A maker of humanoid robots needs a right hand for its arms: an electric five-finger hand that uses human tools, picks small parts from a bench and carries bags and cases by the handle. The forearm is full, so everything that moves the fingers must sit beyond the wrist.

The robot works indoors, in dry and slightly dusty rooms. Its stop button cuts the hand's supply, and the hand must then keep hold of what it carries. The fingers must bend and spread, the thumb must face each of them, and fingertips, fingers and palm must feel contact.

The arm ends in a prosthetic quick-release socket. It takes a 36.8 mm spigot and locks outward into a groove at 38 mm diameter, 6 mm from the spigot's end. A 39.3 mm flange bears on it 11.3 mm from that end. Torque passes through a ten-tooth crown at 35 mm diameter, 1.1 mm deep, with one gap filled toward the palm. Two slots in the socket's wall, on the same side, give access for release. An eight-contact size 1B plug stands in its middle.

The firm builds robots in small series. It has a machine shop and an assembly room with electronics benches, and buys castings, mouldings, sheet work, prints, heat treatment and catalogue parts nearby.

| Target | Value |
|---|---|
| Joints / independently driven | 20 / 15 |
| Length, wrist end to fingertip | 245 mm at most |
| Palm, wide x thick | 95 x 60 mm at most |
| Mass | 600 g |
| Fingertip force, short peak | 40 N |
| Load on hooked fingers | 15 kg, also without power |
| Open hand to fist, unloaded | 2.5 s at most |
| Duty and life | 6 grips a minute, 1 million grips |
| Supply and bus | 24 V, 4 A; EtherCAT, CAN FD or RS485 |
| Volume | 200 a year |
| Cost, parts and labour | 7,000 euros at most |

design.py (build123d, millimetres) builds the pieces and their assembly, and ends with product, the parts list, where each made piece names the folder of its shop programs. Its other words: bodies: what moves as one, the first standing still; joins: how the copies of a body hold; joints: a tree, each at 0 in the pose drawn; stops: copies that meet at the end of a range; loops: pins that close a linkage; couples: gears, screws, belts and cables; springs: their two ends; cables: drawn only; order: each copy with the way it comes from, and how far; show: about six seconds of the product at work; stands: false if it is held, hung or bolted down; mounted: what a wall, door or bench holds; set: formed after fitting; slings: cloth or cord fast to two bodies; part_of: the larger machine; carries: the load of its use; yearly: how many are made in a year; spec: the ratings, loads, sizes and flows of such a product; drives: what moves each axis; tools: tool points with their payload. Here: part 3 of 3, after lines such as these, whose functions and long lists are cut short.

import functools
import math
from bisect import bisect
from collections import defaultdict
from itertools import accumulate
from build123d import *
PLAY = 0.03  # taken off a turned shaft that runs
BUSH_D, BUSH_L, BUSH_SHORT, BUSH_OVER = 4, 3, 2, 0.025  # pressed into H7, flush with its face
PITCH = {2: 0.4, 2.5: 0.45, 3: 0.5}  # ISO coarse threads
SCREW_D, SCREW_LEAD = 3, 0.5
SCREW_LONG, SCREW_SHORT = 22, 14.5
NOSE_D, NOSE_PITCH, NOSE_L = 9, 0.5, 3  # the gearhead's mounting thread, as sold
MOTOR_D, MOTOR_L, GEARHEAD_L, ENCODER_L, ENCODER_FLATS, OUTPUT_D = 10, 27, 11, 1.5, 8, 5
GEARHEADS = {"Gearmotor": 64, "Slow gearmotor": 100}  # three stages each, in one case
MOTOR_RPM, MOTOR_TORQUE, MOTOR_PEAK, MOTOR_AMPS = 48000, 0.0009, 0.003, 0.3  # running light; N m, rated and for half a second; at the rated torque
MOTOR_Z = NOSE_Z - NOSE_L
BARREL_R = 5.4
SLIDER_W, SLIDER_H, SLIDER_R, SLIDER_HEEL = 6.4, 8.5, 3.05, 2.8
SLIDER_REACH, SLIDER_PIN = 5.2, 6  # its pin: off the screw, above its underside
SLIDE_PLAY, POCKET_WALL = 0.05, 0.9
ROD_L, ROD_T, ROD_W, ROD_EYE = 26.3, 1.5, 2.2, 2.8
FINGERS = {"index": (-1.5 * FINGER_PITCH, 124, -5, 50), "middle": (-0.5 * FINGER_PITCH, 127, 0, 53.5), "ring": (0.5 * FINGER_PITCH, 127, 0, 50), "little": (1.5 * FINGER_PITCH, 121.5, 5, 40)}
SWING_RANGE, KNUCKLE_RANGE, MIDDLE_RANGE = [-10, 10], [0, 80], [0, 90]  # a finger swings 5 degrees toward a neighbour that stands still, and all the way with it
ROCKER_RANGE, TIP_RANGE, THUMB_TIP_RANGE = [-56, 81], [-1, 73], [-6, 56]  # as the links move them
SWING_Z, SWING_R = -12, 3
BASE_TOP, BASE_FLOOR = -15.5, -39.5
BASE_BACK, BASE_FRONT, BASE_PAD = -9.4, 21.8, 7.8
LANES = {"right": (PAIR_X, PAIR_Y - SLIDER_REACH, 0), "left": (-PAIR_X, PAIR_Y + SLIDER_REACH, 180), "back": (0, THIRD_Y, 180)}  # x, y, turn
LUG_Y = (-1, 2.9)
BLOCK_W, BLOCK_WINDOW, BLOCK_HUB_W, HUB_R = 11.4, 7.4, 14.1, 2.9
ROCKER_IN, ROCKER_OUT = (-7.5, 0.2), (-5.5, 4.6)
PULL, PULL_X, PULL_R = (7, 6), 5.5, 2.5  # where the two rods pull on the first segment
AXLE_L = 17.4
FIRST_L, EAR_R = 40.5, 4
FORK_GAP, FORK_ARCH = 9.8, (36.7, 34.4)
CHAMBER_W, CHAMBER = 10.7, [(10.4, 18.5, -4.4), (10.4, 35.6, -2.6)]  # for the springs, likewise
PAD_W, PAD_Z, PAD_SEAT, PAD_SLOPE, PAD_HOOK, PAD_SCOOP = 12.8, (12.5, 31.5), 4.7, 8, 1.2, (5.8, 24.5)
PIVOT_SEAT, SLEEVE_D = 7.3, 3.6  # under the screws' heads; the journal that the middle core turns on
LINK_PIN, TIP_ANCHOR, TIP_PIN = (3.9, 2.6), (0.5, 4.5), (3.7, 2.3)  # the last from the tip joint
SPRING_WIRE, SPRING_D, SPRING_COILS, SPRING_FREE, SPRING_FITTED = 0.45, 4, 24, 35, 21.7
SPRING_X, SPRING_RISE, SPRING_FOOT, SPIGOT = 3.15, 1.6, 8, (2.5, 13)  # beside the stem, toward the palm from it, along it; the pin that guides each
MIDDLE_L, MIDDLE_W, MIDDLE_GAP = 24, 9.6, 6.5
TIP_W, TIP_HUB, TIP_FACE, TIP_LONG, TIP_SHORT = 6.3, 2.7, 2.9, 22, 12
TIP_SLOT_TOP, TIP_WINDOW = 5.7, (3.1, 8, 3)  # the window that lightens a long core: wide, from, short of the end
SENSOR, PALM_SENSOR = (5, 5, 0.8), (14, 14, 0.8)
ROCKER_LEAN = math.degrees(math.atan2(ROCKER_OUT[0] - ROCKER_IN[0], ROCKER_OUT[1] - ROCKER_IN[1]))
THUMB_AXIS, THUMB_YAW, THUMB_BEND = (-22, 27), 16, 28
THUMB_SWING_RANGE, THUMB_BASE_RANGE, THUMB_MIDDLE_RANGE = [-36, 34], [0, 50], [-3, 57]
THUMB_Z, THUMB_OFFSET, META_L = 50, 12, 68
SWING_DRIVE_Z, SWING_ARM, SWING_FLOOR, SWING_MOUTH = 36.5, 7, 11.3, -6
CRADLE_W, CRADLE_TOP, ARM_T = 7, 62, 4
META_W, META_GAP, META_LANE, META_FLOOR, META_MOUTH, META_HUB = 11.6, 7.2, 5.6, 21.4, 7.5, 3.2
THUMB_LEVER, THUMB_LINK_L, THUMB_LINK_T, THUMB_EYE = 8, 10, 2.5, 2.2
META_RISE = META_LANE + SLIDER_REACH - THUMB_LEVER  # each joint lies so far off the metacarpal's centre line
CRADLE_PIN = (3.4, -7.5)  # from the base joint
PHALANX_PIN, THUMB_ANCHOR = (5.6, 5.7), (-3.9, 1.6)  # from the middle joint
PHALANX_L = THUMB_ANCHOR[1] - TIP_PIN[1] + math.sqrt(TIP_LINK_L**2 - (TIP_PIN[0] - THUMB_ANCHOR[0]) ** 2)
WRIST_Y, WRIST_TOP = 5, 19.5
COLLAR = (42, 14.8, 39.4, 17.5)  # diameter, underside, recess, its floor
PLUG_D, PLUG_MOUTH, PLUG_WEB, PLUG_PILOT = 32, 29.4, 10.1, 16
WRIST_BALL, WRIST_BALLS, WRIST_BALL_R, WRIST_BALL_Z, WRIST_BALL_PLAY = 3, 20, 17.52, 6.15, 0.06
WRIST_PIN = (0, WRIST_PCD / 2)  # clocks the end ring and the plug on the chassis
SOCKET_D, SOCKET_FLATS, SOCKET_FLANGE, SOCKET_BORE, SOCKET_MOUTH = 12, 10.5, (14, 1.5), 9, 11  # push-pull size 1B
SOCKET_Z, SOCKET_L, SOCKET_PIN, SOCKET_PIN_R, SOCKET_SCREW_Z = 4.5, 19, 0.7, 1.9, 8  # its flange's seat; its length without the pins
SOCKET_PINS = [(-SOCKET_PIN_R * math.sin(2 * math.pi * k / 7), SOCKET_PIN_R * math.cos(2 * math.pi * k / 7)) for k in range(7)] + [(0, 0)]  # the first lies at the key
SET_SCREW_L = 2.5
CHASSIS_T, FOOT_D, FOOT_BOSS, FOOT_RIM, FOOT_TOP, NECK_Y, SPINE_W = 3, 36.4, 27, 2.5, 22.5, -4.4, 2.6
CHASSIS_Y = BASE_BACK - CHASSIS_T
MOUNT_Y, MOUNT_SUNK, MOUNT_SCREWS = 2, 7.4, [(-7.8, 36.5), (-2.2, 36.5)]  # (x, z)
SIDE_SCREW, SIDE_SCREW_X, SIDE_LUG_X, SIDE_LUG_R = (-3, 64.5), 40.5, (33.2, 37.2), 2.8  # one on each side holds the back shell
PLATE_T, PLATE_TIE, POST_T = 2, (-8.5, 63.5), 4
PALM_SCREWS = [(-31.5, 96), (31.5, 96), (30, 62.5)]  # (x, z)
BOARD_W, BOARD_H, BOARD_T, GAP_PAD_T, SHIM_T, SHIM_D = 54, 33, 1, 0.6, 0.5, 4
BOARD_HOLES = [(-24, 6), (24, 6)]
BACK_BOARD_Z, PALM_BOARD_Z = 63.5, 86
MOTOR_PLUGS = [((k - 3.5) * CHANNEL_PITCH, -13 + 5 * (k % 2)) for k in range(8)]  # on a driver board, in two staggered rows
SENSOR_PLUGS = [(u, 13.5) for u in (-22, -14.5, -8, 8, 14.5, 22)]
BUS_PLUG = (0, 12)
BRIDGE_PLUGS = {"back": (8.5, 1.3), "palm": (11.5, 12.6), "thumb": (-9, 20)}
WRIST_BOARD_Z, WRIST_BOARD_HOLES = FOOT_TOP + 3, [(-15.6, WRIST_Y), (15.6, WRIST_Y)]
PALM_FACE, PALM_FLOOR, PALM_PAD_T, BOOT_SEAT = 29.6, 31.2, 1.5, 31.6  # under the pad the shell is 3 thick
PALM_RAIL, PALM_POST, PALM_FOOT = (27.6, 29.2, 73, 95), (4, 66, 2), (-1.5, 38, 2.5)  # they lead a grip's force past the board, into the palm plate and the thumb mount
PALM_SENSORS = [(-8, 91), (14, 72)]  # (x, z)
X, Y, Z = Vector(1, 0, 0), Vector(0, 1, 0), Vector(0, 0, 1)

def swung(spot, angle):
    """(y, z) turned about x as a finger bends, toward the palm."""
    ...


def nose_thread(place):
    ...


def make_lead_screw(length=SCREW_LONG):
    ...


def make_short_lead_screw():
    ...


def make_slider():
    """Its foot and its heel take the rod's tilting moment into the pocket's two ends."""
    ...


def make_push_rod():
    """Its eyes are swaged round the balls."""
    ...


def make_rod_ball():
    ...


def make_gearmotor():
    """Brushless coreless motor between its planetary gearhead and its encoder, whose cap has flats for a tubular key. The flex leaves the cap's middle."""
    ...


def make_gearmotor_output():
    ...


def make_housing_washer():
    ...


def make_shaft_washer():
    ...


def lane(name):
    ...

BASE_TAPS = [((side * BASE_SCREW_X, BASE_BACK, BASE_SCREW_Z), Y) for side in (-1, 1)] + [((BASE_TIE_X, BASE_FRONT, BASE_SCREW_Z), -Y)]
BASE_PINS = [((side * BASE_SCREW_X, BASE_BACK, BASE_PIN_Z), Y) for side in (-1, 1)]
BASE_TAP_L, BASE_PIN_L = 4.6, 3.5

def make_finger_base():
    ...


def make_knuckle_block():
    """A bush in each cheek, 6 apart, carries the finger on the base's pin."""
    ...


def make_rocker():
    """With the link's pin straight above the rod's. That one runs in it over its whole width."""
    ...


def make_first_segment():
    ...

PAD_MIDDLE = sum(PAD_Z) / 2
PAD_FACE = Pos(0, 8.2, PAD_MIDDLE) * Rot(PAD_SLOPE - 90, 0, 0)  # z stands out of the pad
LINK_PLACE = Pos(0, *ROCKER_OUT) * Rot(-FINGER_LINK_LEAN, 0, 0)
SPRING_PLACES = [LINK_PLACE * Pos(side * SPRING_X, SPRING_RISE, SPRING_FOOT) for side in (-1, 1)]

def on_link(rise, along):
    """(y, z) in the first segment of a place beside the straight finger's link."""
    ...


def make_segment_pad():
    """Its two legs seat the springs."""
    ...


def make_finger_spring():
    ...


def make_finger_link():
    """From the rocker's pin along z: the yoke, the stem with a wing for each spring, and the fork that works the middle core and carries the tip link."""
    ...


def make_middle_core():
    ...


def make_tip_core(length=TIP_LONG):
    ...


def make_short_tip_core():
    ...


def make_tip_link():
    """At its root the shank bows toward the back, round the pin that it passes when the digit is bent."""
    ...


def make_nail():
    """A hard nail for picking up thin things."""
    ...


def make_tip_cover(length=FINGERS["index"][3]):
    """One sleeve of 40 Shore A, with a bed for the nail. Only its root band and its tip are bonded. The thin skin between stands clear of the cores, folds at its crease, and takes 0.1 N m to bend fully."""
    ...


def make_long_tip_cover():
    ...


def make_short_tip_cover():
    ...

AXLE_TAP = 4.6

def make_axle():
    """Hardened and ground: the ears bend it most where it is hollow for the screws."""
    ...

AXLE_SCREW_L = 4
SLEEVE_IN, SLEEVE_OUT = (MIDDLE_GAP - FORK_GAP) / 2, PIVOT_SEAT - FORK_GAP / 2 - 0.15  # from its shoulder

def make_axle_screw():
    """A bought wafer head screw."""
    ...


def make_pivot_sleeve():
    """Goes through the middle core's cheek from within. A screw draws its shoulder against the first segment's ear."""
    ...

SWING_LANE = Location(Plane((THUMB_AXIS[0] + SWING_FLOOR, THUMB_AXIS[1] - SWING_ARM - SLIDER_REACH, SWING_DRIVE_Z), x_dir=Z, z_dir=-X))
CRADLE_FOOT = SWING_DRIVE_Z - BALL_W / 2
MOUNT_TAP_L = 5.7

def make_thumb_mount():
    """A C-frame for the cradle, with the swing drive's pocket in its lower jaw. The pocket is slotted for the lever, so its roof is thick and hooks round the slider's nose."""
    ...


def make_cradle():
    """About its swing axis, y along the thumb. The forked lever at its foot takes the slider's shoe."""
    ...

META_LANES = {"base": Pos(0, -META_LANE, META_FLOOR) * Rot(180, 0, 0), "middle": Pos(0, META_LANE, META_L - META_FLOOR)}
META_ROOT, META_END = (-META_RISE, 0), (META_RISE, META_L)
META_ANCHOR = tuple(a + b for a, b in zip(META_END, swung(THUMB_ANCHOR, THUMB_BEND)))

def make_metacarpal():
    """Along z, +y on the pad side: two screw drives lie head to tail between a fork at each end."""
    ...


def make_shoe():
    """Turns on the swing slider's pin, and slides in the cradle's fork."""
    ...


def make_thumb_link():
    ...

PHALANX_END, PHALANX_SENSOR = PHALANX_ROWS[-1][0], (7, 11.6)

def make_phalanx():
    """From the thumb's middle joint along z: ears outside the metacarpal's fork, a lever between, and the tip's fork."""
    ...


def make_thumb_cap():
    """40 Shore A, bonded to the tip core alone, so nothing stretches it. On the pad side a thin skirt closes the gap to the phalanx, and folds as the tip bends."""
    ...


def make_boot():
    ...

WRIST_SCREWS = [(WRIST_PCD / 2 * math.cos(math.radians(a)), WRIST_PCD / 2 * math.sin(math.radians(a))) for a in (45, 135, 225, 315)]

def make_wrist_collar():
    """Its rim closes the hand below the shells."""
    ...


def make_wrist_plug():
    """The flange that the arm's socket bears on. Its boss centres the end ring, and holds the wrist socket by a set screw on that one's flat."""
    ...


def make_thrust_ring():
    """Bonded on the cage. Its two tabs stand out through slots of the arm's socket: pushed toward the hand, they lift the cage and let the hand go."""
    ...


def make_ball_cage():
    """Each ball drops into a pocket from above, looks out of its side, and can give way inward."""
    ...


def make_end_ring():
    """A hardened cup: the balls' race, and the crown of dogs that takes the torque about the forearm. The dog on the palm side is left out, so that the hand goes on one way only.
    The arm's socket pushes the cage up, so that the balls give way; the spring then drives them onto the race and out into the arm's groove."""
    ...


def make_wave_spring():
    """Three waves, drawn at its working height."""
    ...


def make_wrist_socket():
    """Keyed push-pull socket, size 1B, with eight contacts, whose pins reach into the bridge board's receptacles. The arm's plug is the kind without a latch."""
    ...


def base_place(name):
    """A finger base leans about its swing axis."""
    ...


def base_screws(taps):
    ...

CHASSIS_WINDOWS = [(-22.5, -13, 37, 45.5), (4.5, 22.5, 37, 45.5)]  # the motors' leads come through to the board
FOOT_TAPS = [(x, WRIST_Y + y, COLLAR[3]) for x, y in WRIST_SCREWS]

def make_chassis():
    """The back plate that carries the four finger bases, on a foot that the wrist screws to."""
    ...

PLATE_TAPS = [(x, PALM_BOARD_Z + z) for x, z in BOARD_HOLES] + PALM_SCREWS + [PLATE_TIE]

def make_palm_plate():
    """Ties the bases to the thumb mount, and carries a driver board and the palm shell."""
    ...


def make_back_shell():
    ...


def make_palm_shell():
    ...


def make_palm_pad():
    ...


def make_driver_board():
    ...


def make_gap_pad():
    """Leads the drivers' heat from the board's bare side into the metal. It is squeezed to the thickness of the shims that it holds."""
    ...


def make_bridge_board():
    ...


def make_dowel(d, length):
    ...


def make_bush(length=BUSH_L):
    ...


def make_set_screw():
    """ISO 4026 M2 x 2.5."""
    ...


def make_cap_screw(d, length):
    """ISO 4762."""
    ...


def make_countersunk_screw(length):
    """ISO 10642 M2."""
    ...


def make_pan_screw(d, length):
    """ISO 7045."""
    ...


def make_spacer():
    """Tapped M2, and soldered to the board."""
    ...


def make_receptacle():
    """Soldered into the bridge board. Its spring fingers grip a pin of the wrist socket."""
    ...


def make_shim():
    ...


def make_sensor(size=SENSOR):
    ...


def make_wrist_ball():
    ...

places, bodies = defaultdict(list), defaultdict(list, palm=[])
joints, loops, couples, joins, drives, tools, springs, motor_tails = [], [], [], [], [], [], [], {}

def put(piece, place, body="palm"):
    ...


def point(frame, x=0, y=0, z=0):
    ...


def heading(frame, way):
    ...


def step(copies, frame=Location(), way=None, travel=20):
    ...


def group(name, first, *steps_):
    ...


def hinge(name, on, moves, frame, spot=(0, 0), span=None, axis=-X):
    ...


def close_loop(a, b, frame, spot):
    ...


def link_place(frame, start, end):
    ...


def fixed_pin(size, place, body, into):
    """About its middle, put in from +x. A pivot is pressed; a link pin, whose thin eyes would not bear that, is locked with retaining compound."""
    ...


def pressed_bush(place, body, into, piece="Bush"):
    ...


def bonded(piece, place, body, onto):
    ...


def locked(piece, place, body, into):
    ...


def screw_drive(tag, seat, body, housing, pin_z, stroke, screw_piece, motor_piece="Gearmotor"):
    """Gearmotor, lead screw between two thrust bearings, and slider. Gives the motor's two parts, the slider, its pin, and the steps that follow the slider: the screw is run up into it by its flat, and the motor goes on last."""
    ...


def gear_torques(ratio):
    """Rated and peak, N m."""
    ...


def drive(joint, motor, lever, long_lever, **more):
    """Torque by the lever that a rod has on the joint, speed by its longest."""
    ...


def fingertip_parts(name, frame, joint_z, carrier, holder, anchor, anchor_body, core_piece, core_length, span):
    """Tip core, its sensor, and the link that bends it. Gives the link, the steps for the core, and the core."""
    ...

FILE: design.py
def finger(name):
    """One finger on its base, built aside as a module."""
    x, z, _, length = FINGERS[name]
    knuckle, seat, joint = Pos(x, 0, z), base_place(name), Pos(x, 0, z + FIRST_L)
    block_body, rocker_body, first, link_body, middle = (f"{name} {part}" for part in ("block", "rocker", "first segment", "link", "middle segment"))
    base, block, rocker = put("Finger base", seat), put("Knuckle block", knuckle, block_body), put("Rocker", knuckle * Rot(-ROCKER_LEAN, 0, 0), rocker_body)
    swing_place = knuckle * Pos(0, sum(LUG_Y) / 2, SWING_Z) * Rot(0, 0, 90)
    hinge(f"{name} swing", "palm", block_body, knuckle, (0, SWING_Z), SWING_RANGE, Y)
    hinge(f"{name} knuckle", block_body, first, knuckle, span=KNUCKLE_RANGE)
    hinge(f"{name} middle joint", first, middle, joint, span=MIDDLE_RANGE)
    hinge(rocker_body, block_body, rocker_body, knuckle, span=ROCKER_RANGE)
    hinge(link_body, rocker_body, link_body, knuckle, ROCKER_OUT)
    close_loop(link_body, middle, joint, LINK_PIN)

    module, motors = [], {}
    for side, top, pulled in (("right", (PULL_X, *PULL), first), ("left", (-PULL_X, *PULL), first), ("back", (0, *ROCKER_IN), rocker_body)):
        tag, place = f"{name} {side}", seat * lane(side)
        upper = (knuckle * Pos(*top)).position
        reach = (place.inverse() * Pos(upper)).position - Vector(0, SLIDER_REACH)
        pin_z = reach.Z - math.sqrt(ROD_L**2 - reach.X**2 - reach.Y**2)
        motors[side], slider, pin, fitting = screw_drive(tag, place, "palm", base, pin_z, (SLIDER_PIN, BASE_TOP - BASE_FLOOR - 1.5), "Lead screw", "Slow gearmotor" if side == "back" else "Gearmotor")
        lower = (place * Pos(0, SLIDER_REACH, pin_z)).position
        way = (upper - lower).normalized()
        rod = put("Push rod", Location(Plane(lower, x_dir=X - way * way.X, z_dir=way)), f"{tag} rod")
        balls = put("Rod ball", place * Pos(0, SLIDER_REACH, pin_z), f"{tag} slider"), put("Rod ball", Pos(upper), pulled)
        joints.append({"name": f"{tag} rod", "type": "ball", "on": f"{tag} slider", "moves": f"{tag} rod", "at": list(lower), "axis": list(way), "range": [-20, 20]})  # about its pin the ball turns further
        loops.append({"between": [f"{tag} rod", pulled], "type": "ball", "at": list(upper)})
        module += [group(f"{tag} rod", balls, step(rod, knuckle, X, 8)), group(f"{tag} slider", slider, step(f"@{tag} rod", place, Z), step(pin, place, X)), step(f"@{tag} slider", place, Z, 30), *fitting]
    # Both motors work both joints, and each is listed with one rod's pull. The pair gives twice that, less what the back rod takes
    drive(f"{name} knuckle", motors["right"], 7.9, 9.2, **{"with": f"{name} swing"})
    drive(f"{name} swing", motors["left"], 4.4, 5.1, **{"with": f"{name} knuckle"})
    # The lever of the straight finger, whose tip presses with 30 N at the peak. Half bent it is 5.0, for 54 N before friction and 40 N after; in the hook 1.9, which the locked screw holds
    drive(f"{name} middle joint", motors["back"], 3.7, 5, **{"with": f"{name} knuckle"})

    segment, core = put("First segment", knuckle, first), put("Middle core", joint, middle)
    link = put("Finger link", knuckle * LINK_PLACE, link_body)
    pad, coils = bonded("Segment pad", knuckle, first, segment), [put("Finger spring", knuckle * place, first) for place in SPRING_PLACES]
    springs.extend({"copy": coil, "from": [first, point(knuckle * place)], "to": [link_body, point(knuckle * place, z=SPRING_FITTED)]} for coil, place in zip(coils, SPRING_PLACES))
    long = length - MIDDLE_L > TIP_LONG
    tip_link, tip_steps, tip_core = fingertip_parts(name, joint, MIDDLE_L, middle, core, TIP_ANCHOR, link_body, "Tip core" if long else "Short tip core", TIP_LONG if long else TIP_SHORT, TIP_RANGE)
    cover = bonded({"middle": "Long tip cover", "little": "Short tip cover"}.get(name, "Tip cover"), joint, f"{name} tip", tip_core)
    next(j for j in joints if j["name"] == f"{name} tip joint")["flexes"] = cover  # the joint turns on its pin, and the cover bends with it
    joins.append([cover, core, "glue"])
    nail = bonded("Nail", joint * Pos(0, 0, length - FINGERS["little"][3]), f"{name} tip", cover)
    sides, pivots, cheeks = ((1, X), (-1, -X)), [], (LUG_Y[1] - LUG_Y[0] + BUSH_SHORT) / 2 + SLIDE_PLAY
    for side, way in sides:
        sleeve = bonded("Pivot sleeve", joint * Pos(side * FORK_GAP / 2, 0, 0) * Rot(0, side * 90, 0), first, segment)
        pivots += [{"put": [sleeve], "path": [[side * (SLEEVE_IN - SLEEVE_OUT - 0.3), 0, 0], [0, 15, 0]]}, step(locked("Axle screw", joint * Pos(side * PIVOT_SEAT, 0, 0) * Rot(0, side * 90, 0), first, sleeve), knuckle, way)]
    return base, [
        group(f"{name} block", block, *(step(pressed_bush(knuckle * Pos(side * (BLOCK_HUB_W - BUSH_L) / 2, 0, 0), block_body, block), knuckle, way) for side, way in sides),
              *(step(pressed_bush(swing_place * Pos(side * cheeks, 0, 0), block_body, block, "Short bush"), knuckle, Y * side) for side in (1, -1))),
        group(f"{name} pad", pad, step(coils, LINK_PLACE, Z), step(bonded("Touch sensor", knuckle * PAD_FACE * Pos(0, 0, -SENSOR[2]), first, pad), PAD_FACE, Z)),
        group(f"{name} links", link, step(tip_link, knuckle, Z), step(fixed_pin("2x6", joint * Pos(0, *TIP_ANCHOR), link_body, link), knuckle, X)),
        group(f"{name} digit", segment, step(core, knuckle, Z), *pivots, step(f"@{name} links", knuckle, -Z - Y * 0.05, 80),
              step(fixed_pin("2x9", joint * Pos(0, *LINK_PIN), middle, core), knuckle, X), *tip_steps, step(cover, knuckle, Z, 55), step(nail, knuckle, Z - Y * 2)),
        group(f"{name} finger", base, *module, {"put": [f"@{name} block"], "path": [[0, 0, 6.5], [0, -0.65, 0], [0, 0, 25]]}, step(fixed_pin("3x8", swing_place, "palm", base), knuckle, Y, 25),
              step(rocker, knuckle, Z), step(fixed_pin("2x6", knuckle * Pos(0, *ROCKER_IN), rocker_body, rocker), knuckle, X), step(f"@{name} digit", knuckle, Z, 25),
              *axle_steps(knuckle, first), step(fixed_pin("2x10", knuckle * Pos(0, *ROCKER_OUT), link_body, link), knuckle, X, 25),
              step(fixed_pin("2x16", knuckle * Pos(0, *PULL), first, segment), knuckle, X, 25), {"put": [f"@{name} pad"], "path": [[0, 0, PAD_HOOK + 0.2], [0, 20, 0]]})]


def axle_steps(frame, body):
    axle = put("Axle", frame * Rot(0, 90, 0), body)
    return [step(axle, frame, X, 25), *(step(locked("Axle screw", frame * Pos(side * AXLE_L / 2, 0, 0) * Rot(0, side * 90, 0), body, axle), frame, X * side) for side in (1, -1))]


CRADLE = Pos(*THUMB_AXIS, 0) * Rot(0, 0, THUMB_YAW)
METACARPAL = CRADLE * Location(Plane((0, THUMB_OFFSET, THUMB_Z + META_RISE), x_dir=-X, z_dir=Y))
PHALANX = METACARPAL * Pos(0, *META_END) * Rot(-THUMB_BEND, 0, 0)

def thumb():
    """Gives the steps that build the cradle on its mount, and those that add the digit."""
    mount, cradle, bone, phalanx = put("Thumb mount", Location()), put("Cradle", CRADLE, "cradle"), put("Metacarpal", METACARPAL, "metacarpal"), put("Phalanx", PHALANX, "phalanx")
    hinge("thumb swing", "palm", "cradle", CRADLE, (0, THUMB_Z), THUMB_SWING_RANGE, Z)
    hinge("thumb base", "cradle", "metacarpal", METACARPAL, META_ROOT, THUMB_BASE_RANGE)
    hinge("thumb middle joint", "metacarpal", "phalanx", PHALANX, span=THUMB_MIDDLE_RANGE)

    motor, slider, pin, swing_steps = screw_drive("thumb swing", SWING_LANE, "palm", mount, SWING_FLOOR, (SLIDER_PIN, 2 * SWING_FLOOR - SLIDER_PIN), "Short lead screw")
    at = point(SWING_LANE, 0, SLIDER_REACH, SWING_FLOOR)
    shoe = put("Shoe", Pos(*at), "thumb shoe")
    joints.append({"name": "thumb shoe", "type": "slide", "on": "cradle", "moves": "thumb shoe", "at": at, "axis": [0, -1, 0], "range": [-0.1, 1.7]})
    close_loop("thumb shoe", "thumb swing slider", SWING_LANE, (SLIDER_REACH, SWING_FLOOR))
    drive("thumb swing", motor, SWING_ARM, 10.4)
    swing_steps = [group("thumb swing slider", slider, step(shoe, SWING_LANE, Y), step(pin, SWING_LANE, X)), step("@thumb swing slider", SWING_LANE, Z, 25), *swing_steps]

    ends = {"base": ("thumb base", "cradle", (META_ROOT[0] + CRADLE_PIN[1], CRADLE_PIN[0])), "middle": ("thumb middle joint", "phalanx", tuple(a + b for a, b in zip(META_END, swung(PHALANX_PIN, THUMB_BEND))))}
    fittings = [step(pressed_bush(METACARPAL * Pos(side * (META_W - BUSH_SHORT) / 2, *META_END), "metacarpal", bone, "Short bush"), METACARPAL, X * side) for side in (1, -1)]
    for side, (joint, pulled, end) in ends.items():
        tag, seat = f"thumb {side}", METACARPAL * META_LANES[side]
        reach = (META_LANES[side].inverse() * Pos(0, *end)).position
        pin_z = reach.Z - math.sqrt(THUMB_LINK_L**2 - (reach.Y - SLIDER_REACH) ** 2)
        motor, slider, pin, fitting = screw_drive(tag, seat, "metacarpal", bone, pin_z, (SLIDER_PIN, META_FLOOR - META_MOUTH + 1), "Short lead screw")
        link = put("Thumb link", link_place(seat, (SLIDER_REACH, pin_z), (reach.Y, reach.Z)), f"{tag} link")
        hinge(f"{tag} link", f"{tag} slider", f"{tag} link", seat, (SLIDER_REACH, pin_z))
        close_loop(f"{tag} link", pulled, METACARPAL, end)
        drive(joint, motor, *{"base": (7.3, 8.2), "middle": (5.2, THUMB_LEVER)}[side])
        fittings += [group(f"{tag} slider", slider, step(link, seat, Z), step(pin, seat, X)), step(f"@{tag} slider", seat, Z, 30), *fitting]

    tip_link, tip_steps, tip_core = fingertip_parts("thumb", PHALANX, PHALANX_L, "phalanx", phalanx, THUMB_ANCHOR, "metacarpal", "Short tip core", TIP_SHORT, THUMB_TIP_RANGE)
    cap = bonded("Thumb cap", PHALANX, "thumb tip", tip_core)
    next(j for j in joints if j["name"] == "thumb tip joint")["flexes"] = cap  # the joint turns on its pin, and the cap's skirt folds
    upright, root = Rot(0, 90, 0), METACARPAL * Pos(0, *META_ROOT)
    pin_ends = ((CRADLE_FOOT - SLIDE_PLAY - ARM_T + 4, -Z), (CRADLE_TOP + 0.1 + ARM_T - 4, Z))
    return [
        group("cradle", cradle, *(step(pressed_bush(CRADLE * Pos(0, 0, z) * upright, "cradle", cradle), CRADLE, way) for z, way in ((CRADLE_FOOT + BUSH_L / 2, -Z), (CRADLE_TOP - BUSH_L / 2, Z))),
              *(step(pressed_bush(root * Pos(side * (CRADLE_W - BUSH_L) / 2, 0, 0), "cradle", cradle), root, X * side) for side in (1, -1))),
        group("thumb mount", mount, *swing_steps, step("@cradle", Location(), Y), *(step(fixed_pin("3x8", CRADLE * Pos(0, 0, z) * Rot(0, -90 * way.Z, 0), "palm", mount), CRADLE, way, 12) for z, way in pin_ends))], [
        group("thumb digit", bone, *fittings, step(tip_link, PHALANX, Z), step(fixed_pin("2x10", METACARPAL * Pos(0, *META_ANCHOR), "metacarpal", bone), PHALANX, X),
              step(phalanx, PHALANX, Z, 35), *axle_steps(PHALANX, "phalanx"), step(fixed_pin("2x6", PHALANX * Pos(0, *PHALANX_PIN), "phalanx", phalanx), PHALANX, X), *tip_steps,
              step(bonded("Touch sensor", PHALANX * Pos(0, *PHALANX_SENSOR) * Rot(-90, 0, 0), "phalanx", phalanx), PHALANX, Y), step(cap, PHALANX, Z, 30)),
        step("@thumb digit", METACARPAL, Z), step(fixed_pin("3x12", root, "metacarpal", bone), root, X), step(fixed_pin("2x6", METACARPAL * Pos(0, *ends["base"][2]), "cradle", cradle), root, X)]


WRIST = Pos(0, WRIST_Y, 0)
FROM_BACK, FROM_PALM, FROM_BELOW = Rot(90, 0, 0), Rot(-90, 0, 0), Rot(180, 0, 0)  # a screw's head faces that way
BACK_BOARD = Pos(0, CHASSIS_Y - SHIM_T, BACK_BOARD_Z) * FROM_BACK
PALM_BOARD = Pos(0, BASE_FRONT + PLATE_T + SHIM_T, PALM_BOARD_Z) * FROM_BACK * Rot(0, 180, 0)
BRIDGE_BOARD = Pos(0, 0, WRIST_BOARD_Z)


def driver_board(place):
    return [step(put("Gap pad", place * Pos(0, 0, -(GAP_PAD_T + SHIM_T) / 2)), place, Z), step([put("Shim", place * Pos(*spot, -SHIM_T)) for spot in BOARD_HOLES], place, Z), step(put("Driver board", place), place, Z),
            step([put("Pan screw M2x4", place * Pos(*spot, BOARD_T)) for spot in BOARD_HOLES], place, Z)]


def wrist():
    """Built aside, and screwed to the chassis through its own mouth. The pilot and the pin find their holes before the socket's pins reach the board."""
    plug = put("Wrist plug", WRIST)
    ring, cage = put("End ring", WRIST), put("Ball cage", WRIST)
    balls = [put("Wrist ball", WRIST * Rot(0, 0, 360 * k / WRIST_BALLS) * Pos(WRIST_BALL_R, 0, WRIST_BALL_Z)) for k in range(WRIST_BALLS)]
    return [group("ball cage", cage, step(balls, WRIST, Z, 8), step(bonded("Thrust ring", WRIST, "palm", cage), WRIST, Z)), group("ball lock", ring, step("@ball cage", WRIST, Z), step(put("Wave spring", WRIST), WRIST, Z)),
            group("wrist", plug, step(bonded("Wrist socket", WRIST, "palm", plug), WRIST, -Z, 30), step(put("Set screw M2x2.5", WRIST * Pos(SOCKET_FLATS / 2 + SET_SCREW_L, 0, SOCKET_SCREW_Z) * Rot(0, 90, 0)), WRIST, X),
                  step(fixed_pin("2x10", WRIST * Pos(*WRIST_PIN, PLUG_WEB + 5) * Rot(0, -90, 0), "palm", plug), WRIST, Z), step("@ball lock", WRIST, -Z), step(put("Wrist collar", WRIST), WRIST, Z)),
            step("@wrist", WRIST, -Z), step([put("Cap screw M3x12", WRIST * Pos(*spot, PLUG_WEB) * FROM_BELOW) for spot in WRIST_SCREWS], WRIST, -Z, 25)]


def hand():
    """The order in which it all goes together: the frame and the digits first, then boards, wrist and shells, which come off again for service."""
    here = Location()
    chassis = put("Chassis", here)
    order = [step(chassis), step([fixed_pin("2x6", Pos(spot.X, BASE_BACK, spot.Z) * Rot(0, 0, -90), "palm", chassis) for spot in base_screws(BASE_PINS)], here, Y)]
    modules = {name: finger(name)[1] for name in FINGERS}
    for name in ("middle", "ring", "index", "little"):
        place = base_place(name)
        order += [*modules[name], {"put": [f"@{name} finger"], "path": [[0, 3.2, 0], heading(place, Z * 130)]},
                  step([put("Countersunk screw M2x6", place * Pos(at[0], CHASSIS_Y, at[2]) * FROM_BACK) for at, _ in BASE_TAPS[:2]], here, -Y)]
    mount_steps, digit_steps = thumb()
    order += [*mount_steps, step("@thumb mount", here, Y, 60), step([put("Cap screw M2.5x12", Pos(x, CHASSIS_Y + MOUNT_SUNK, z) * FROM_BACK) for x, z in MOUNT_SCREWS], here, -Y, 25),
              step(put("Palm plate", here), here, X, 90), step([put("Countersunk screw M2x6", Pos(spot.X, BASE_FRONT + PLATE_T, spot.Z) * FROM_PALM) for spot in base_screws(BASE_TAPS[2:])], here, Y),
              step(put("Countersunk screw M2x6", Pos(PLATE_TIE[0], BASE_FRONT + PLATE_T + POST_T, PLATE_TIE[1]) * FROM_PALM), here, Y), *digit_steps, *driver_board(BACK_BOARD), *driver_board(PALM_BOARD)]
    bridge, spacers = put("Bridge board", BRIDGE_BOARD), [put("Spacer", Pos(*spot, FOOT_TOP)) for spot in WRIST_BOARD_HOLES]
    receptacles = [put("Pin receptacle", WRIST * Pos(*spot, WRIST_BOARD_Z)) for spot in SOCKET_PINS]
    joins.extend([part, bridge, "solder"] for part in spacers + receptacles)
    order += [group("bridge board", bridge, step(spacers, here, -Z), step(receptacles, here, Z)), step("@bridge board", here, Y, 40),
              step([put("Cap screw M2x5", Pos(*spot, FOOT_TOP - FOOT_RIM) * FROM_BELOW) for spot in WRIST_BOARD_HOLES], here, -Z), *wrist()]
    order += [step(put("Back shell", here), here, -Y, 40),
              *(step(put("Countersunk screw M2x6", Pos(side * SIDE_SCREW_X, *SIDE_SCREW) * Rot(0, side * 90, 0)), here, X * side) for side in (-1, 1))]
    palm_shell, boot = put("Palm shell", here), put("Boot", here, "metacarpal")
    joins.extend([[boot, palm_shell, "glue"], [boot, "Metacarpal-1", "press"]])  # its cuff is stretched on, and comes off with the shell
    order += [group("palm shell", palm_shell, step([bonded("Palm sensor", Pos(x, PALM_FLOOR - PALM_SENSOR[2], z) * FROM_PALM, "palm", palm_shell) for x, z in PALM_SENSORS], here, Y),
                    step(bonded("Palm pad", here, "palm", palm_shell), here, Y)),
              {"put": ["@palm shell"], "path": [[0, 12, 0], [-22, 64, 0], [-14, 50, 25]]}, step([put("Cap screw M2x4", Pos(x, PALM_FACE - 4.1, z) * FROM_PALM) for x, z in PALM_SCREWS], here, Y),
              {"put": [boot], "path": [[-20, 70, 0], [-12, 45, 25]]}]
    return order


order = hand()


# ---------------------------------------------------------------- electrics
# 24 V, 4 A at most, comes from the arm through the wrist socket, with EtherCAT and one pair for CAN FD or RS485. The arm's stop button cuts this supply; the screws then hold the grip, so there are no brakes. The fingers open again under power only.
# Bridge board: a 5 A fuse and a surge diode that blows it on a reversed supply, an 18 V 5 A step-down for the motors, a 3.3 V one for its own logic, and the bus interfaces. One five-core lead (18 V, ground, a clock, two serial lines) goes to each driver board, behind a 2.5 A fuse of its own.
# Each driver board has a 3.3 V 2 A step-down for its logic, encoders and sensors, a clamp diode on the 18 V rail, and eight three-phase bridges (18 V, 5 A) with a flex plug each: a 3 A contact for each phase, and the encoder's 3.3 V, ground, clock and data.
# A motor takes 0.3 A at its rated torque: 2.4 A a board, 4.5 A for the hand. Its peak, 0.95 A in the winding, comes only at a standstill and draws 0.6 A from the rail, for four motors of a board at a time. Motors are braked by shorting their phases.
# Each encoder gives its rotor's angle absolutely, for commutation and for the count of turns. When the bridge board sees the 24 V fall, the controllers brake and store the counts on the rail's charge; the screws don't move meanwhile, so the hand wakes up knowing its pose.
# Heat: a motor takes 0.7 W running light and nothing while its screw holds. Shells and wrist shed 8 W at a rise of 20 K. The controllers hold the mean to that by a thermistor on each board, and each winding by its current and time.
# Back board: the right and the back drive of each finger. Palm board: the left drive of each finger, and the thumb's three; one channel is spare.
# Touch sensors (3.3 V, I2C): each plug has a data line of its own. The two of a digit share one flex, which straps them to different addresses; the fingers' and the palm's go to the palm board, the thumb's to the bridge board.
FLEX_T, BUS_D, PLUG_H, TAIL_BEND = 0.3, 1.6, 0.5, 1.2
cables = []


def cable(d, finish, *runs):
    """Runs are (body, frame, points...). The cable goes straight from point to point and bends round each."""
    stops = [(body, (frame * Pos(*spot)).position) for body, frame, *spots in runs for spot in spots]
    legs = [b[1] - a[1] for a, b in zip(stops, stops[1:])]
    through = [(*stops[0], legs[0])]
    for k, (body, corner) in enumerate(stops[1:-1]):
        come, go = legs[k : k + 2]
        short = min(max(4 * d, 2) * math.tan(math.radians(come.get_angle(go)) / 2), come.length * (0.48 if k else 0.9), go.length * (0.48 if k < len(legs) - 2 else 0.9))
        through += [(body, corner - come.normalized() * short, come), (body, corner + go.normalized() * short, go)] if short > 0.2 else [(body, corner, come + go)]
    through.append((*stops[-1], legs[-1]))
    cables.append({"d": d, "finish": finish, "through": [[body, [round(v, 3) for v in at], [round(v, 4) for v in way.normalized()]] for body, at, way in through]})


def flex(*runs):
    cable(FLEX_T, "amber plastic", *runs)


def in_palm(*spots):
    return ("palm", Location(), *spots)


def tail(tag, way, length):
    """Where a motor's flex leaves its end cap, where it turns aside, and a point beside the motor."""
    turn = (motor_tails[tag] * Pos(0, 0, -TAIL_BEND)).position
    return [tuple(spot) for spot in (motor_tails[tag].position, turn, turn + way * (MOTOR_D / 2 + length))]


def motor_plug(board, x):
    """The last stretch to the plug nearest to x."""
    u, v = min(MOTOR_PLUGS, key=lambda spot: abs((board * Pos(*spot)).position.X - x))
    edge, high = -BOARD_H / 2, BOARD_T + PLUG_H
    return ("palm", board, (u, edge - 1, high), (u, v - 1.6, high))


def wiring():
    column = [u for u, _ in MOTOR_PLUGS]
    behind, before, low = CHASSIS_Y - 2, BASE_FRONT + PLATE_T + 2, CHASSIS_WINDOWS[0][2]
    for tag, way, gate, x, z in (("index back", -X, -21, column[0], 4), ("index right", X, -18, column[1], 2), ("middle back", -X, -16.5, column[2], 3.5), ("middle right", -X, -14.5, column[3], 2),
                                 ("ring back", -X, 6.5, column[4], 4), ("ring right", -X, 9, column[5], 5.8), ("little back", -X, 16.5, column[6], 2), ("little right", -X, 19.5, column[7], 3)):
        *start, out = tail(tag, way, 0.9)
        z += low
        drop = min(out[2] - 1.5, SWING_DRIVE_Z + BARREL_R + 0.8 if -15 < out[0] < 3 else z)
        flex(in_palm(*start, out, (out[0], out[1], drop), (gate, BASE_BACK + 2, min(drop, z)), (gate, behind, min(drop, z)), *([(x, behind, low + 6)] if abs(x - gate) > 2 else [])), motor_plug(BACK_BOARD, x))
    for tag, way, x in (("index left", Y, column[0]), ("middle left", X, column[3]), ("ring left", Y, column[5]), ("little left", Y, column[6]), ("thumb swing", Y, column[7])):
        *start, out = tail(tag, way, {"middle left": 7, "index left": 1.5}.get(tag, 3))
        side = [(out[0], out[1], 66), (x - 4, before, 67.5)] if tag == "index left" else [(out[0], before, out[2] + 6), (x, before, 64)]
        flex(in_palm(*start, out, *side), motor_plug(PALM_BOARD, x))

    beside, over = META_W / 2 + 0.8, CRADLE_TOP + ARM_T + 1.2
    for tag, lane_y, x, shift in (("thumb base", -META_LANE, column[1], 0), ("thumb middle", META_LANE, column[2], 0.6)):
        z = (METACARPAL.inverse() * motor_tails[tag]).position.Z
        under_cuff, turn = -(MOTOR_D + FLEX_T) / 2, z - math.copysign(TAIL_BEND, lane_y)
        along = [(under_cuff, lane_y, turn), (under_cuff, lane_y, z - 3), (-beside, lane_y, z - 6), (-beside, -1, 26), (-beside, -1, 6)] if lane_y < 0 else [(-beside - shift, lane_y, turn)]
        flex(("metacarpal", METACARPAL, (0, lane_y, z), (0, lane_y, turn), *along, (-beside - shift, 1.5 + shift, 2.5)),
             ("cradle", CRADLE, (beside + shift, 8, THUMB_Z + 9), (4 + shift, 6.5, over - 1.5)),  # then a bow for the swing
             in_palm((-19.5 + shift, before + 8, over + 4), (-18.5 + shift, before + 4.5, over + 4), (-17.5 + shift, before + 4, over + shift), (-17 + shift, before + 0.8, over + shift), *([(x - 2, before + 0.8, over + shift)] if shift else [])), motor_plug(PALM_BOARD, x))

    top = BOARD_T + PLUG_H
    wall, past = CHAMBER_W / 2 - FLEX_T, on_link(SPRING_RISE, SPRING_FOOT + SPRING_FITTED)[1] + 0.9
    fold = [(2.3, -3.8, 26), (2.3, -1.7, 26), (2.3, -1.7, past), (wall, -1.7, past), (wall, 5.2, past), (wall, 5.2, PAD_SCOOP[1] + 1.5), (wall, PAD_SEAT - 0.5, PAD_MIDDLE + 2)]  # pays out the 7 mm that the two far joints take, and passes the springs along the wall
    for name, (u, v) in zip(FINGERS, (SENSOR_PLUGS[5], SENSOR_PLUGS[4], SENSOR_PLUGS[1], SENSOR_PLUGS[0])):
        x, z, _, length = FINGERS[name]
        knuckle, core = Pos(x, 0, z), TIP_LONG if length - MIDDLE_L > TIP_LONG else TIP_SHORT
        above, below = ([(0, y, PAD_MIDDLE + side * 0.25) for y in (PAD_SEAT - 0.6, PAD_SEAT + 1.4, PAD_SEAT + 2.7)] for side in (1, -1))
        flex((f"{name} tip", knuckle * Pos(0, 0, FIRST_L + MIDDLE_L), *tip_flex(core)), (f"{name} middle segment", knuckle * Pos(0, 0, FIRST_L), (0, -2.6, MIDDLE_L - 4), (2.2, -3, 12), (2.2, -3, 4)),
             (f"{name} first segment", knuckle, (2.2, -3, FIRST_L - 5), *fold, *above))
        flex((f"{name} first segment", knuckle, *below[::-1], (0, PAD_SEAT - 0.7, PAD_Z[0]), (0, PAD_SEAT - 0.7, 2)),
             (f"{name} block", knuckle, (0, 5.6, -2), (0, 6.5, -8)), ("palm", base_place(name), (0.5, 12, BASE_TOP + 1.5), (5, 16.6, BASE_TOP + 1.5), (5, 16.8, BASE_TOP - 2), (4.5, 18, 104 - z - 2 * (z < 123))), ("palm", PALM_BOARD, (u, BOARD_H / 2 + 1.2, top), (u, v + 1.6, top)))
    under = PALM_FLOOR - 3.6
    for (x, z), (u, v), lanes in zip(PALM_SENSORS, (SENSOR_PLUGS[3], SENSOR_PLUGS[2]), ((7.5, 10.5), (19, 22))):  # 100 mm long, in a loop, so that they are plugged in while the shell is still out on the thumb
        loop = [(lanes[0], under, PALM_POST[1] + 5), (lanes[0], under - 1.5, 50), (lanes[1], under - 1.5, 50), (lanes[1], under, PALM_POST[1] + 10)]
        flex(in_palm((x, PALM_FLOOR - PALM_SENSOR[2], z), (x, under, z), *loop), ("palm", PALM_BOARD, (u + math.copysign(3.5, u), v - 2, top + 1.8), (u + math.copysign(3.5, u), v + 4.4, top + 1), (u, v + 4.4, top), (u, v + 1.6, top)))
    (x, y), face, middle = BRIDGE_PLUGS["thumb"], PHALANX_SENSOR[0] + SENSOR[2] / 2, PHALANX_SENSOR[1]
    flex(("thumb tip", PHALANX * Pos(0, 0, PHALANX_L), *tip_flex(TIP_SHORT)),
         ("phalanx", PHALANX, (0, -2.4, PHALANX_L - 3.6), (2, -1.5, PHALANX_L - 3.9), (2, face, PHALANX_L - 3.9), (2, face, middle + SENSOR[1] / 2)))
    flex(("phalanx", PHALANX, (0, face, middle - SENSOR[1] / 2), (0, face, middle - SENSOR[1] / 2 - 0.8), (0, 9.2, 7), (2, 9.4, 2)),
         ("metacarpal", METACARPAL, (beside - 2, 9.5, META_L - 7), (beside - 2, 9, 54), (beside, 2, 48), (beside, 0, 3)), ("cradle", CRADLE, (-beside, 6, THUMB_Z - 4), (-beside, 1, SWING_DRIVE_Z + 4)),
         in_palm((-32.5, 26, SWING_DRIVE_Z + 7), (-32.5, 22.5, SWING_DRIVE_Z + 7), (-28.6, 21, SWING_DRIVE_Z + 6), (-26, 9.5, SWING_DRIVE_Z + 6), (-24, 9.5, WRIST_BOARD_Z + 5), (-18.5, y - 2, WRIST_BOARD_Z + 3), (x - 5, y, WRIST_BOARD_Z + top), (x - 1.6, y, WRIST_BOARD_Z + top)))

    (u, v), high, lift = BUS_PLUG, WRIST_BOARD_Z + BOARD_T + BUS_D / 2 + 0.1, BOARD_T + BUS_D / 2
    lead = [(u, v - 2.2, lift + 0.1), (u, v - 5, lift + 0.1), (u, v - 11, lift + 1), (u, -BOARD_H / 2, lift + 1)]
    x, y = BRIDGE_PLUGS["back"]
    cable(BUS_D, "black rubber", ("palm", BACK_BOARD, *lead), in_palm((x, behind - 1.2, low + 4), (x + 4, BASE_BACK + 2, low + 2), (x + 11, y, high + 7), (x + 9, y, high), (x + 2.2, y, high)))
    x, y = BRIDGE_PLUGS["palm"]
    cable(BUS_D, "black rubber", ("palm", PALM_BOARD, *lead), in_palm((0, before, 60), (x + 5, BASE_FRONT + 1, 42), (x + 9, BASE_FRONT, high + 3), (x + 8, y, high), (x + 2.2, y, high)))


def tip_flex(core):
    """From the fingertip's sensor through the tip core's slot, and down behind its pin."""
    face, slot = TIP_FACE + 0.3, TIP_SLOT_TOP - 0.5
    return [(0, face, max(core - 1 - SENSOR[1], slot + 1.5)), (0, face, slot + 0.7), (0, face, slot), (0, -2, slot - 0.4), (0, -2.2, 0)]


wiring()


def thread(d, at, way, length, male=False, pitch=None):
    return {"male": male, "d": d, "pitch": pitch or PITCH[d], "from": list(Vector(at)), "to": list(Vector(at) + Vector(way) * length)}


THREADS = {
    "Lead screw": [thread(SCREW_D, (0, 0, SCREW_LONG), -Z, SCREW_LONG, True)],
    "Short lead screw": [thread(SCREW_D, (0, 0, SCREW_SHORT), -Z, SCREW_SHORT, True)],
    "Slider": [thread(SCREW_D, (0, 0, 0), Z, SLIDER_H)],
    "Finger base": [*(nose_thread(lane(name)) for name in LANES), *(thread(2, at, way, BASE_TAP_L) for at, way in BASE_TAPS)],
    "Pivot sleeve": [thread(2, (0, 0, SLEEVE_IN), Z, SLEEVE_OUT - SLEEVE_IN)],
    "Axle": [thread(2, (0, 0, side * AXLE_L / 2), Z * -side, AXLE_TAP) for side in (-1, 1)],
    "Thumb mount": [nose_thread(SWING_LANE), *(thread(2.5, (x, MOUNT_Y, z), Y, MOUNT_TAP_L) for x, z in MOUNT_SCREWS)],
    "Metacarpal": [nose_thread(place) for place in META_LANES.values()],
    "Wrist plug": [thread(2, (SOCKET_D / 2, 0, SOCKET_SCREW_Z), X, (PLUG_PILOT - PLAY - SOCKET_D) / 2)],
    "Chassis": [*(thread(3, spot, Z, FOOT_TOP - COLLAR[3]) for spot in FOOT_TAPS), *(thread(2, (x, CHASSIS_Y, BACK_BOARD_Z + z), Y, CHASSIS_T) for x, z in BOARD_HOLES),
                *(thread(2, (side * SIDE_LUG_X[0], *SIDE_SCREW), X * side, SIDE_LUG_X[1] - SIDE_LUG_X[0]) for side in (-1, 1))],
    "Palm plate": [thread(2, (x, BASE_FRONT, z), Y, PLATE_T) for x, z in PLATE_TAPS],
}
ALLOY, SHEET, RUBBER = "aluminium 7075-T6", "stainless steel 304", "rubber EPDM"
TOUGH = ("alloy steel 42CrMo4", "blackened steel")  # bought quenched and tempered, yield 750 MPa
GREY, BLACK = "#b9b8b3", "#2c2c2a"
MADE = {
    "Chassis": (ALLOY, "aluminium"), "Palm plate": ("aluminium 5052-H32", "aluminium"), "Finger base": (ALLOY, f"{BLACK} anodised"), "Lead screw": TOUGH, "Short lead screw": TOUGH,
    "Slider": ("phosphor bronze", "bronze"), "Push rod": TOUGH, "Knuckle block": (ALLOY, f"{BLACK} anodised"), "Rocker": (ALLOY, f"{BLACK} anodised"), "First segment": (ALLOY, f"{GREY} paint"),
    "Segment pad": ("PA12", f"{BLACK} plastic"), "Finger link": (ALLOY, f"{BLACK} anodised"), "Middle core": (ALLOY, f"{GREY} anodised"), "Tip core": (ALLOY, f"{GREY} anodised"), "Short tip core": (ALLOY, f"{GREY} anodised"),
    "Tip link": (SHEET, "blackened steel"), "Tip cover": (RUBBER, f"{GREY} rubber"), "Long tip cover": (RUBBER, f"{GREY} rubber"), "Short tip cover": (RUBBER, f"{GREY} rubber"), "Nail": ("resin", "#c4c3bf plastic"),
    "Axle": TOUGH, "Pivot sleeve": TOUGH, "Thumb mount": (ALLOY, f"{BLACK} anodised"), "Cradle": (ALLOY, f"{BLACK} anodised"),
    "Metacarpal": (ALLOY, f"{GREY} paint"), "Thumb link": (SHEET, "blackened steel"), "Phalanx": (ALLOY, f"{GREY} paint"), "Thumb cap": (RUBBER, "#1c1c16 rubber"), "Boot": (RUBBER, "#161614 rubber"),
    "Wrist collar": (ALLOY, "#1c1c18 anodised"), "Wrist plug": (ALLOY, f"{BLACK} anodised"), "Thrust ring": ("aluminium 5052-H32", f"{BLACK} anodised"), "Ball cage": (ALLOY, f"{BLACK} anodised"), "End ring": TOUGH,
    "Back shell": ("PA12", f"{GREY} paint"), "Palm shell": ("PA12", "#1c1c1a plastic"), "Palm pad": (RUBBER, "#161614 rubber"), "Gap pad": ("silicone", "#7f93b5 plastic"), "Driver board": ("FR4", "green"), "Bridge board": ("FR4", "green"),
    "Shoe": ("phosphor bronze", "bronze"), "Finger spring": ("spring steel", "bright steel"),
}
GEARMOTORS = {name: f"brushless coreless gear motor {MOTOR_D} mm, planetary {ratio}:1, absolute magnetic encoder (SSI), 18 V, {MOTOR_RPM / ratio:.0f} rpm, {gear_torques(ratio)[0]:.3f} N m at {MOTOR_AMPS} A rated, "
                    f"{gear_torques(ratio)[1]:.2f} N m for 0.5 s" for name, ratio in GEARHEADS.items()}
THRUST = "thrust ball bearing F3-8M, 3 x 8 x 3.5"
DOWELS = {"2x6": (2, 6), "2x9": (2, 9), "2x10": (2, 10), "2x16": (2, 16), "3x8": (3, 8), "3x12": (3, 12)}
BOUGHT = {
    **{name: {"bought": sold, "material": "stainless steel", "finish": "stainless steel", "grams": 11.5, "threads": [thread(NOSE_D, (0, 0, MOTOR_Z), Z, NOSE_L, True, NOSE_PITCH)]} for name, sold in GEARMOTORS.items()},
    **{f"{name} output": {"bought": sold, "material": "hardened steel", "finish": "bright steel", "grams": 0.5} for name, sold in GEARMOTORS.items()},
    "Thrust housing washer": {"bought": THRUST, "material": "bearing steel 100Cr6", "finish": "ground steel", "grams": 0.3},
    "Thrust shaft washer": {"bought": THRUST, "material": "bearing steel 100Cr6", "finish": "ground steel", "grams": 0.5},
    "Axle screw": {"bought": "wafer head screw M2 x 4, head 5 x 1, hexagon socket", "material": "steel", "finish": "blackened steel", "grams": 0.22, "threads": [thread(2, (0, 0, -AXLE_SCREW_L), Z, AXLE_SCREW_L, True)]},
    "Rod ball": {"bought": "pivot ball 4 mm, bore 2 D9, 3 wide", "material": "hardened steel, 60 HRC", "finish": "ground steel", "grams": 0.16},
    **{name: {"bought": f"plain bush 3 x 4 x {length}, for a press fit in H7", "material": "aluminium bronze", "finish": "bronze", "grams": round(0.045 * length, 2)} for name, length in (("Bush", BUSH_L), ("Short bush", BUSH_SHORT))},
    **{f"Dowel {name}": {"bought": f"hardened dowel pin {d} m6 x {length}, steel" + ", ISO 8734" * (length % 2 == 0), "material": "hardened steel, 60 HRC", "finish": "ground steel", "grams": round(0.0062 * d * d * length, 2)} for name, (d, length) in DOWELS.items()},
    "Touch sensor": {"bought": "tactile sensor 5 x 5 x 0.8, I2C with an address pin, 3.3 V, 0.1 to 50 N", "material": "polyimide and silicone", "finish": "dark grey plastic", "grams": 0.05},
    "Palm sensor": {"bought": "tactile sensor 14 x 14 x 0.8, I2C, 3.3 V, 0.1 to 200 N", "material": "polyimide and silicone", "finish": "dark grey plastic", "grams": 0.3},
    "Wrist socket": {"bought": "push-pull panel socket size 1B, 8 contacts with straight print pins, 5 A", "material": "brass", "finish": "chrome", "grams": 8},
    "Wave spring": {"bought": "wave spring washer 36.6 x 32.6 x 0.3, 2.8 high when free, 6 N at 2.1", "material": "spring steel", "finish": "blackened steel", "grams": 0.5, "flexible": True},
    "Wrist ball": {"bought": "BALL 3", "finish": "blackened steel"},
    "Spacer": {"bought": "solder-on spacer M2 x 3, tapped through, outside 4.3, tinned brass", "material": "brass", "finish": "tin", "grams": 0.3, "threads": [thread(2, (0, 0, 0), Z, WRIST_BOARD_Z - FOOT_TOP)]},
    "Pin receptacle": {"bought": "open-bottom spring receptacle for a 0.5 pin, hole 0.9, 4.5 A", "material": "brass", "finish": "gold", "grams": 0.005},
    "Shim": {"bought": "shim washer 2.2 x 4 x 0.5", "material": "stainless steel", "finish": "stainless steel", "grams": 0.03},
    # The standard screws are bought with a locking patch
    "Cap screw M2x4": {"bought": "ISO4762 M2x4", "finish": "blackened steel"}, "Cap screw M2x5": {"bought": "ISO4762 M2x5"}, "Cap screw M2.5x12": {"bought": "ISO4762 M2.5x12"}, "Cap screw M3x12": {"bought": "ISO4762 M3x12", "finish": "blackened steel"},
    "Countersunk screw M2x6": {"bought": "ISO10642 M2x6"}, "Pan screw M2x4": {"bought": "ISO7045 M2x4"}, "Set screw M2x2.5": {"bought": "ISO4026 M2x2.5"},
}


def pose(swing, knuckle, middle, thumb_swing, thumb_base, thumb_middle):
    """Each finger's side swing, from index to little, then angles that all four share, then the thumb's."""
    fingers = {f"{name} {joint}": angle for name, side in zip(FINGERS, swing) for joint, angle in (("swing", side), ("knuckle", knuckle), ("middle joint", middle))}
    return {**fingers, "thumb swing": thumb_swing, "thumb base": thumb_base, "thumb middle joint": thumb_middle}


def copies(piece, shape):
    return [place * shape for place in places[piece]]


if __name__ == "__main__":
    assembly = Compound(children=[
        *copies("Chassis", make_chassis()),  # Chassis
        *copies("Palm plate", make_palm_plate()),  # Palm plate
        *copies("Finger base", make_finger_base()),  # Finger base
        *copies("Lead screw", make_lead_screw()),  # Lead screw
        *copies("Short lead screw", make_short_lead_screw()),  # Short lead screw
        *copies("Slider", make_slider()),  # Slider
        *copies("Push rod", make_push_rod()),  # Push rod
        *copies("Knuckle block", make_knuckle_block()),  # Knuckle block
        *copies("Rocker", make_rocker()),  # Rocker
        *copies("First segment", make_first_segment()),  # First segment
        *copies("Segment pad", make_segment_pad()),  # Segment pad
        *copies("Finger link", make_finger_link()),  # Finger link
        *copies("Middle core", make_middle_core()),  # Middle core
        *copies("Tip core", make_tip_core()),  # Tip core
        *copies("Short tip core", make_short_tip_core()),  # Short tip core
        *copies("Tip link", make_tip_link()),  # Tip link
        *copies("Tip cover", make_tip_cover()),  # Tip cover
        *copies("Long tip cover", make_long_tip_cover()),  # Long tip cover
        *copies("Short tip cover", make_short_tip_cover()),  # Short tip cover
        *copies("Nail", make_nail()),  # Nail
        *copies("Axle", make_axle()),  # Axle
        *copies("Pivot sleeve", make_pivot_sleeve()),  # Pivot sleeve
        *copies("Thumb mount", make_thumb_mount()),  # Thumb mount
        *copies("Cradle", make_cradle()),  # Cradle
        *copies("Metacarpal", make_metacarpal()),  # Metacarpal
        *copies("Thumb link", make_thumb_link()),  # Thumb link

        *copies("Phalanx", make_phalanx()),  # Phalanx
        *copies("Thumb cap", make_thumb_cap()),  # Thumb cap
        *copies("Boot", make_boot()),  # Boot
        *copies("Wrist collar", make_wrist_collar()),  # Wrist collar
        *copies("Wrist plug", make_wrist_plug()),  # Wrist plug
        *copies("Thrust ring", make_thrust_ring()),  # Thrust ring
        *copies("Ball cage", make_ball_cage()),  # Ball cage
        *copies("End ring", make_end_ring()),  # End ring
        *copies("Back shell", make_back_shell()),  # Back shell
        *copies("Palm shell", make_palm_shell()),  # Palm shell
        *copies("Palm pad", make_palm_pad()),  # Palm pad
        *copies("Gap pad", make_gap_pad()),  # Gap pad
        *copies("Driver board", make_driver_board()),  # Driver board
        *copies("Bridge board", make_bridge_board()),  # Bridge board
        *copies("Shoe", make_shoe()),  # Shoe
        *copies("Finger spring", make_finger_spring()),  # Finger spring
        *copies("Gearmotor", make_gearmotor()),  # Gearmotor
        *copies("Slow gearmotor", make_gearmotor()),  # Slow gearmotor
        *copies("Gearmotor output", make_gearmotor_output()),  # Gearmotor output
        *copies("Slow gearmotor output", make_gearmotor_output()),  # Slow gearmotor output
        *copies("Thrust housing washer", make_housing_washer()),  # Thrust housing washer
        *copies("Thrust shaft washer", make_shaft_washer()),  # Thrust shaft washer
        *copies("Axle screw", make_axle_screw()),  # Axle screw
        *copies("Rod ball", make_rod_ball()),  # Rod ball
        *copies("Bush", make_bush()),  # Bush
        *copies("Short bush", make_bush(BUSH_SHORT)),  # Short bush
        *copies("Dowel 2x6", make_dowel(2, 6)),  # Dowel 2x6
        *copies("Dowel 2x9", make_dowel(2, 9)),  # Dowel 2x9
        *copies("Dowel 2x10", make_dowel(2, 10)),  # Dowel 2x10
        *copies("Dowel 2x16", make_dowel(2, 16)),  # Dowel 2x16
        *copies("Dowel 3x8", make_dowel(3, 8)),  # Dowel 3x8
        *copies("Dowel 3x12", make_dowel(3, 12)),  # Dowel 3x12
        *copies("Touch sensor", make_sensor()),  # Touch sensor
        *copies("Palm sensor", make_sensor(PALM_SENSOR)),  # Palm sensor
        *copies("Wrist socket", make_wrist_socket()),  # Wrist socket
        *copies("Wave spring", make_wave_spring()),  # Wave spring
        *copies("Wrist ball", make_wrist_ball()),  # Wrist ball
        *copies("Spacer", make_spacer()),  # Spacer
        *copies("Pin receptacle", make_receptacle()),  # Pin receptacle
        *copies("Shim", make_shim()),  # Shim
        *copies("Cap screw M2x4", make_cap_screw(2, 4)),  # Cap screw M2x4
        *copies("Cap screw M2x5", make_cap_screw(2, 5)),  # Cap screw M2x5
        *copies("Cap screw M2.5x12", make_cap_screw(2.5, 12)),  # Cap screw M2.5x12
        *copies("Cap screw M3x12", make_cap_screw(3, 12)),  # Cap screw M3x12
        *copies("Countersunk screw M2x6", make_countersunk_screw(6)),  # Countersunk screw M2x6
        *copies("Pan screw M2x4", make_pan_screw(2, 4)),  # Pan screw M2x4
        *copies("Set screw M2x2.5", make_set_screw()),  # Set screw M2x2.5
    ])

product = {
    "name": "Five-finger dexterous robot hand",
    "yearly": 200,
    "pieces": {**{name: {"folder": name.lower().replace(" ", "_"), "material": material, "finish": finish, **({"threads": THREADS[name]} if name in THREADS else {}), **({"set": True} if name == "Push rod" else {})} for name, (material, finish) in MADE.items()}, **BOUGHT},
    "bodies": bodies,
    "joins": joins,
    "joints": joints,
    "loops": loops,
    "couples": couples,
    "stops": [{"joint": "thumb swing", "at": angle, "between": ["Cradle-1", "Thumb mount-1"]} for angle in THUMB_SWING_RANGE],
    "springs": springs,
    "drives": drives,
    "tools": tools,
    "cables": cables,
    "slings": [["Boot-1", "palm", "metacarpal"]],
    "order": order,
    "show": [
        {"move": pose((-9, -3, 3, 9), 0, 0, 25, 0, -2), "seconds": 0.8},
        {"move": pose((0, 0, 0, 0), 62, 70, -25, 15, 25), "seconds": 1.8},
        {"move": pose((0, 0, 0, 0), 0, 0, 0, 0, 0), "seconds": 1.8},
        {"move": {"index knuckle": 55, "index middle joint": 30, "thumb swing": -8, "thumb base": 42, "thumb middle joint": 12}, "seconds": 1.5},
        {"move": pose((0, 0, 0, 0), 0, 0, 0, 0, 0), "seconds": 1.5},
    ],
    "carries": [{"on": [f"Middle core-{k + 1}" for k in range(len(FINGERS))], "newtons": 150, "way": [0, 0, 1]}],
    "stands": False,
    "mounted": ["Wrist plug-1", "End ring-1"],  # the arm's socket bears on the plug's flange, and grips the balls, whose cage pulls on the end ring
    "part_of": "humanoid robot arm",
    "spec": {"grams": 600, "size": [101, None, 221], "volts": 24, "loads": [{"on": copy, "newtons": 40, "way": [0, -1, 0]} for copy in ("Middle core-2", "Tip core-2")]},
}
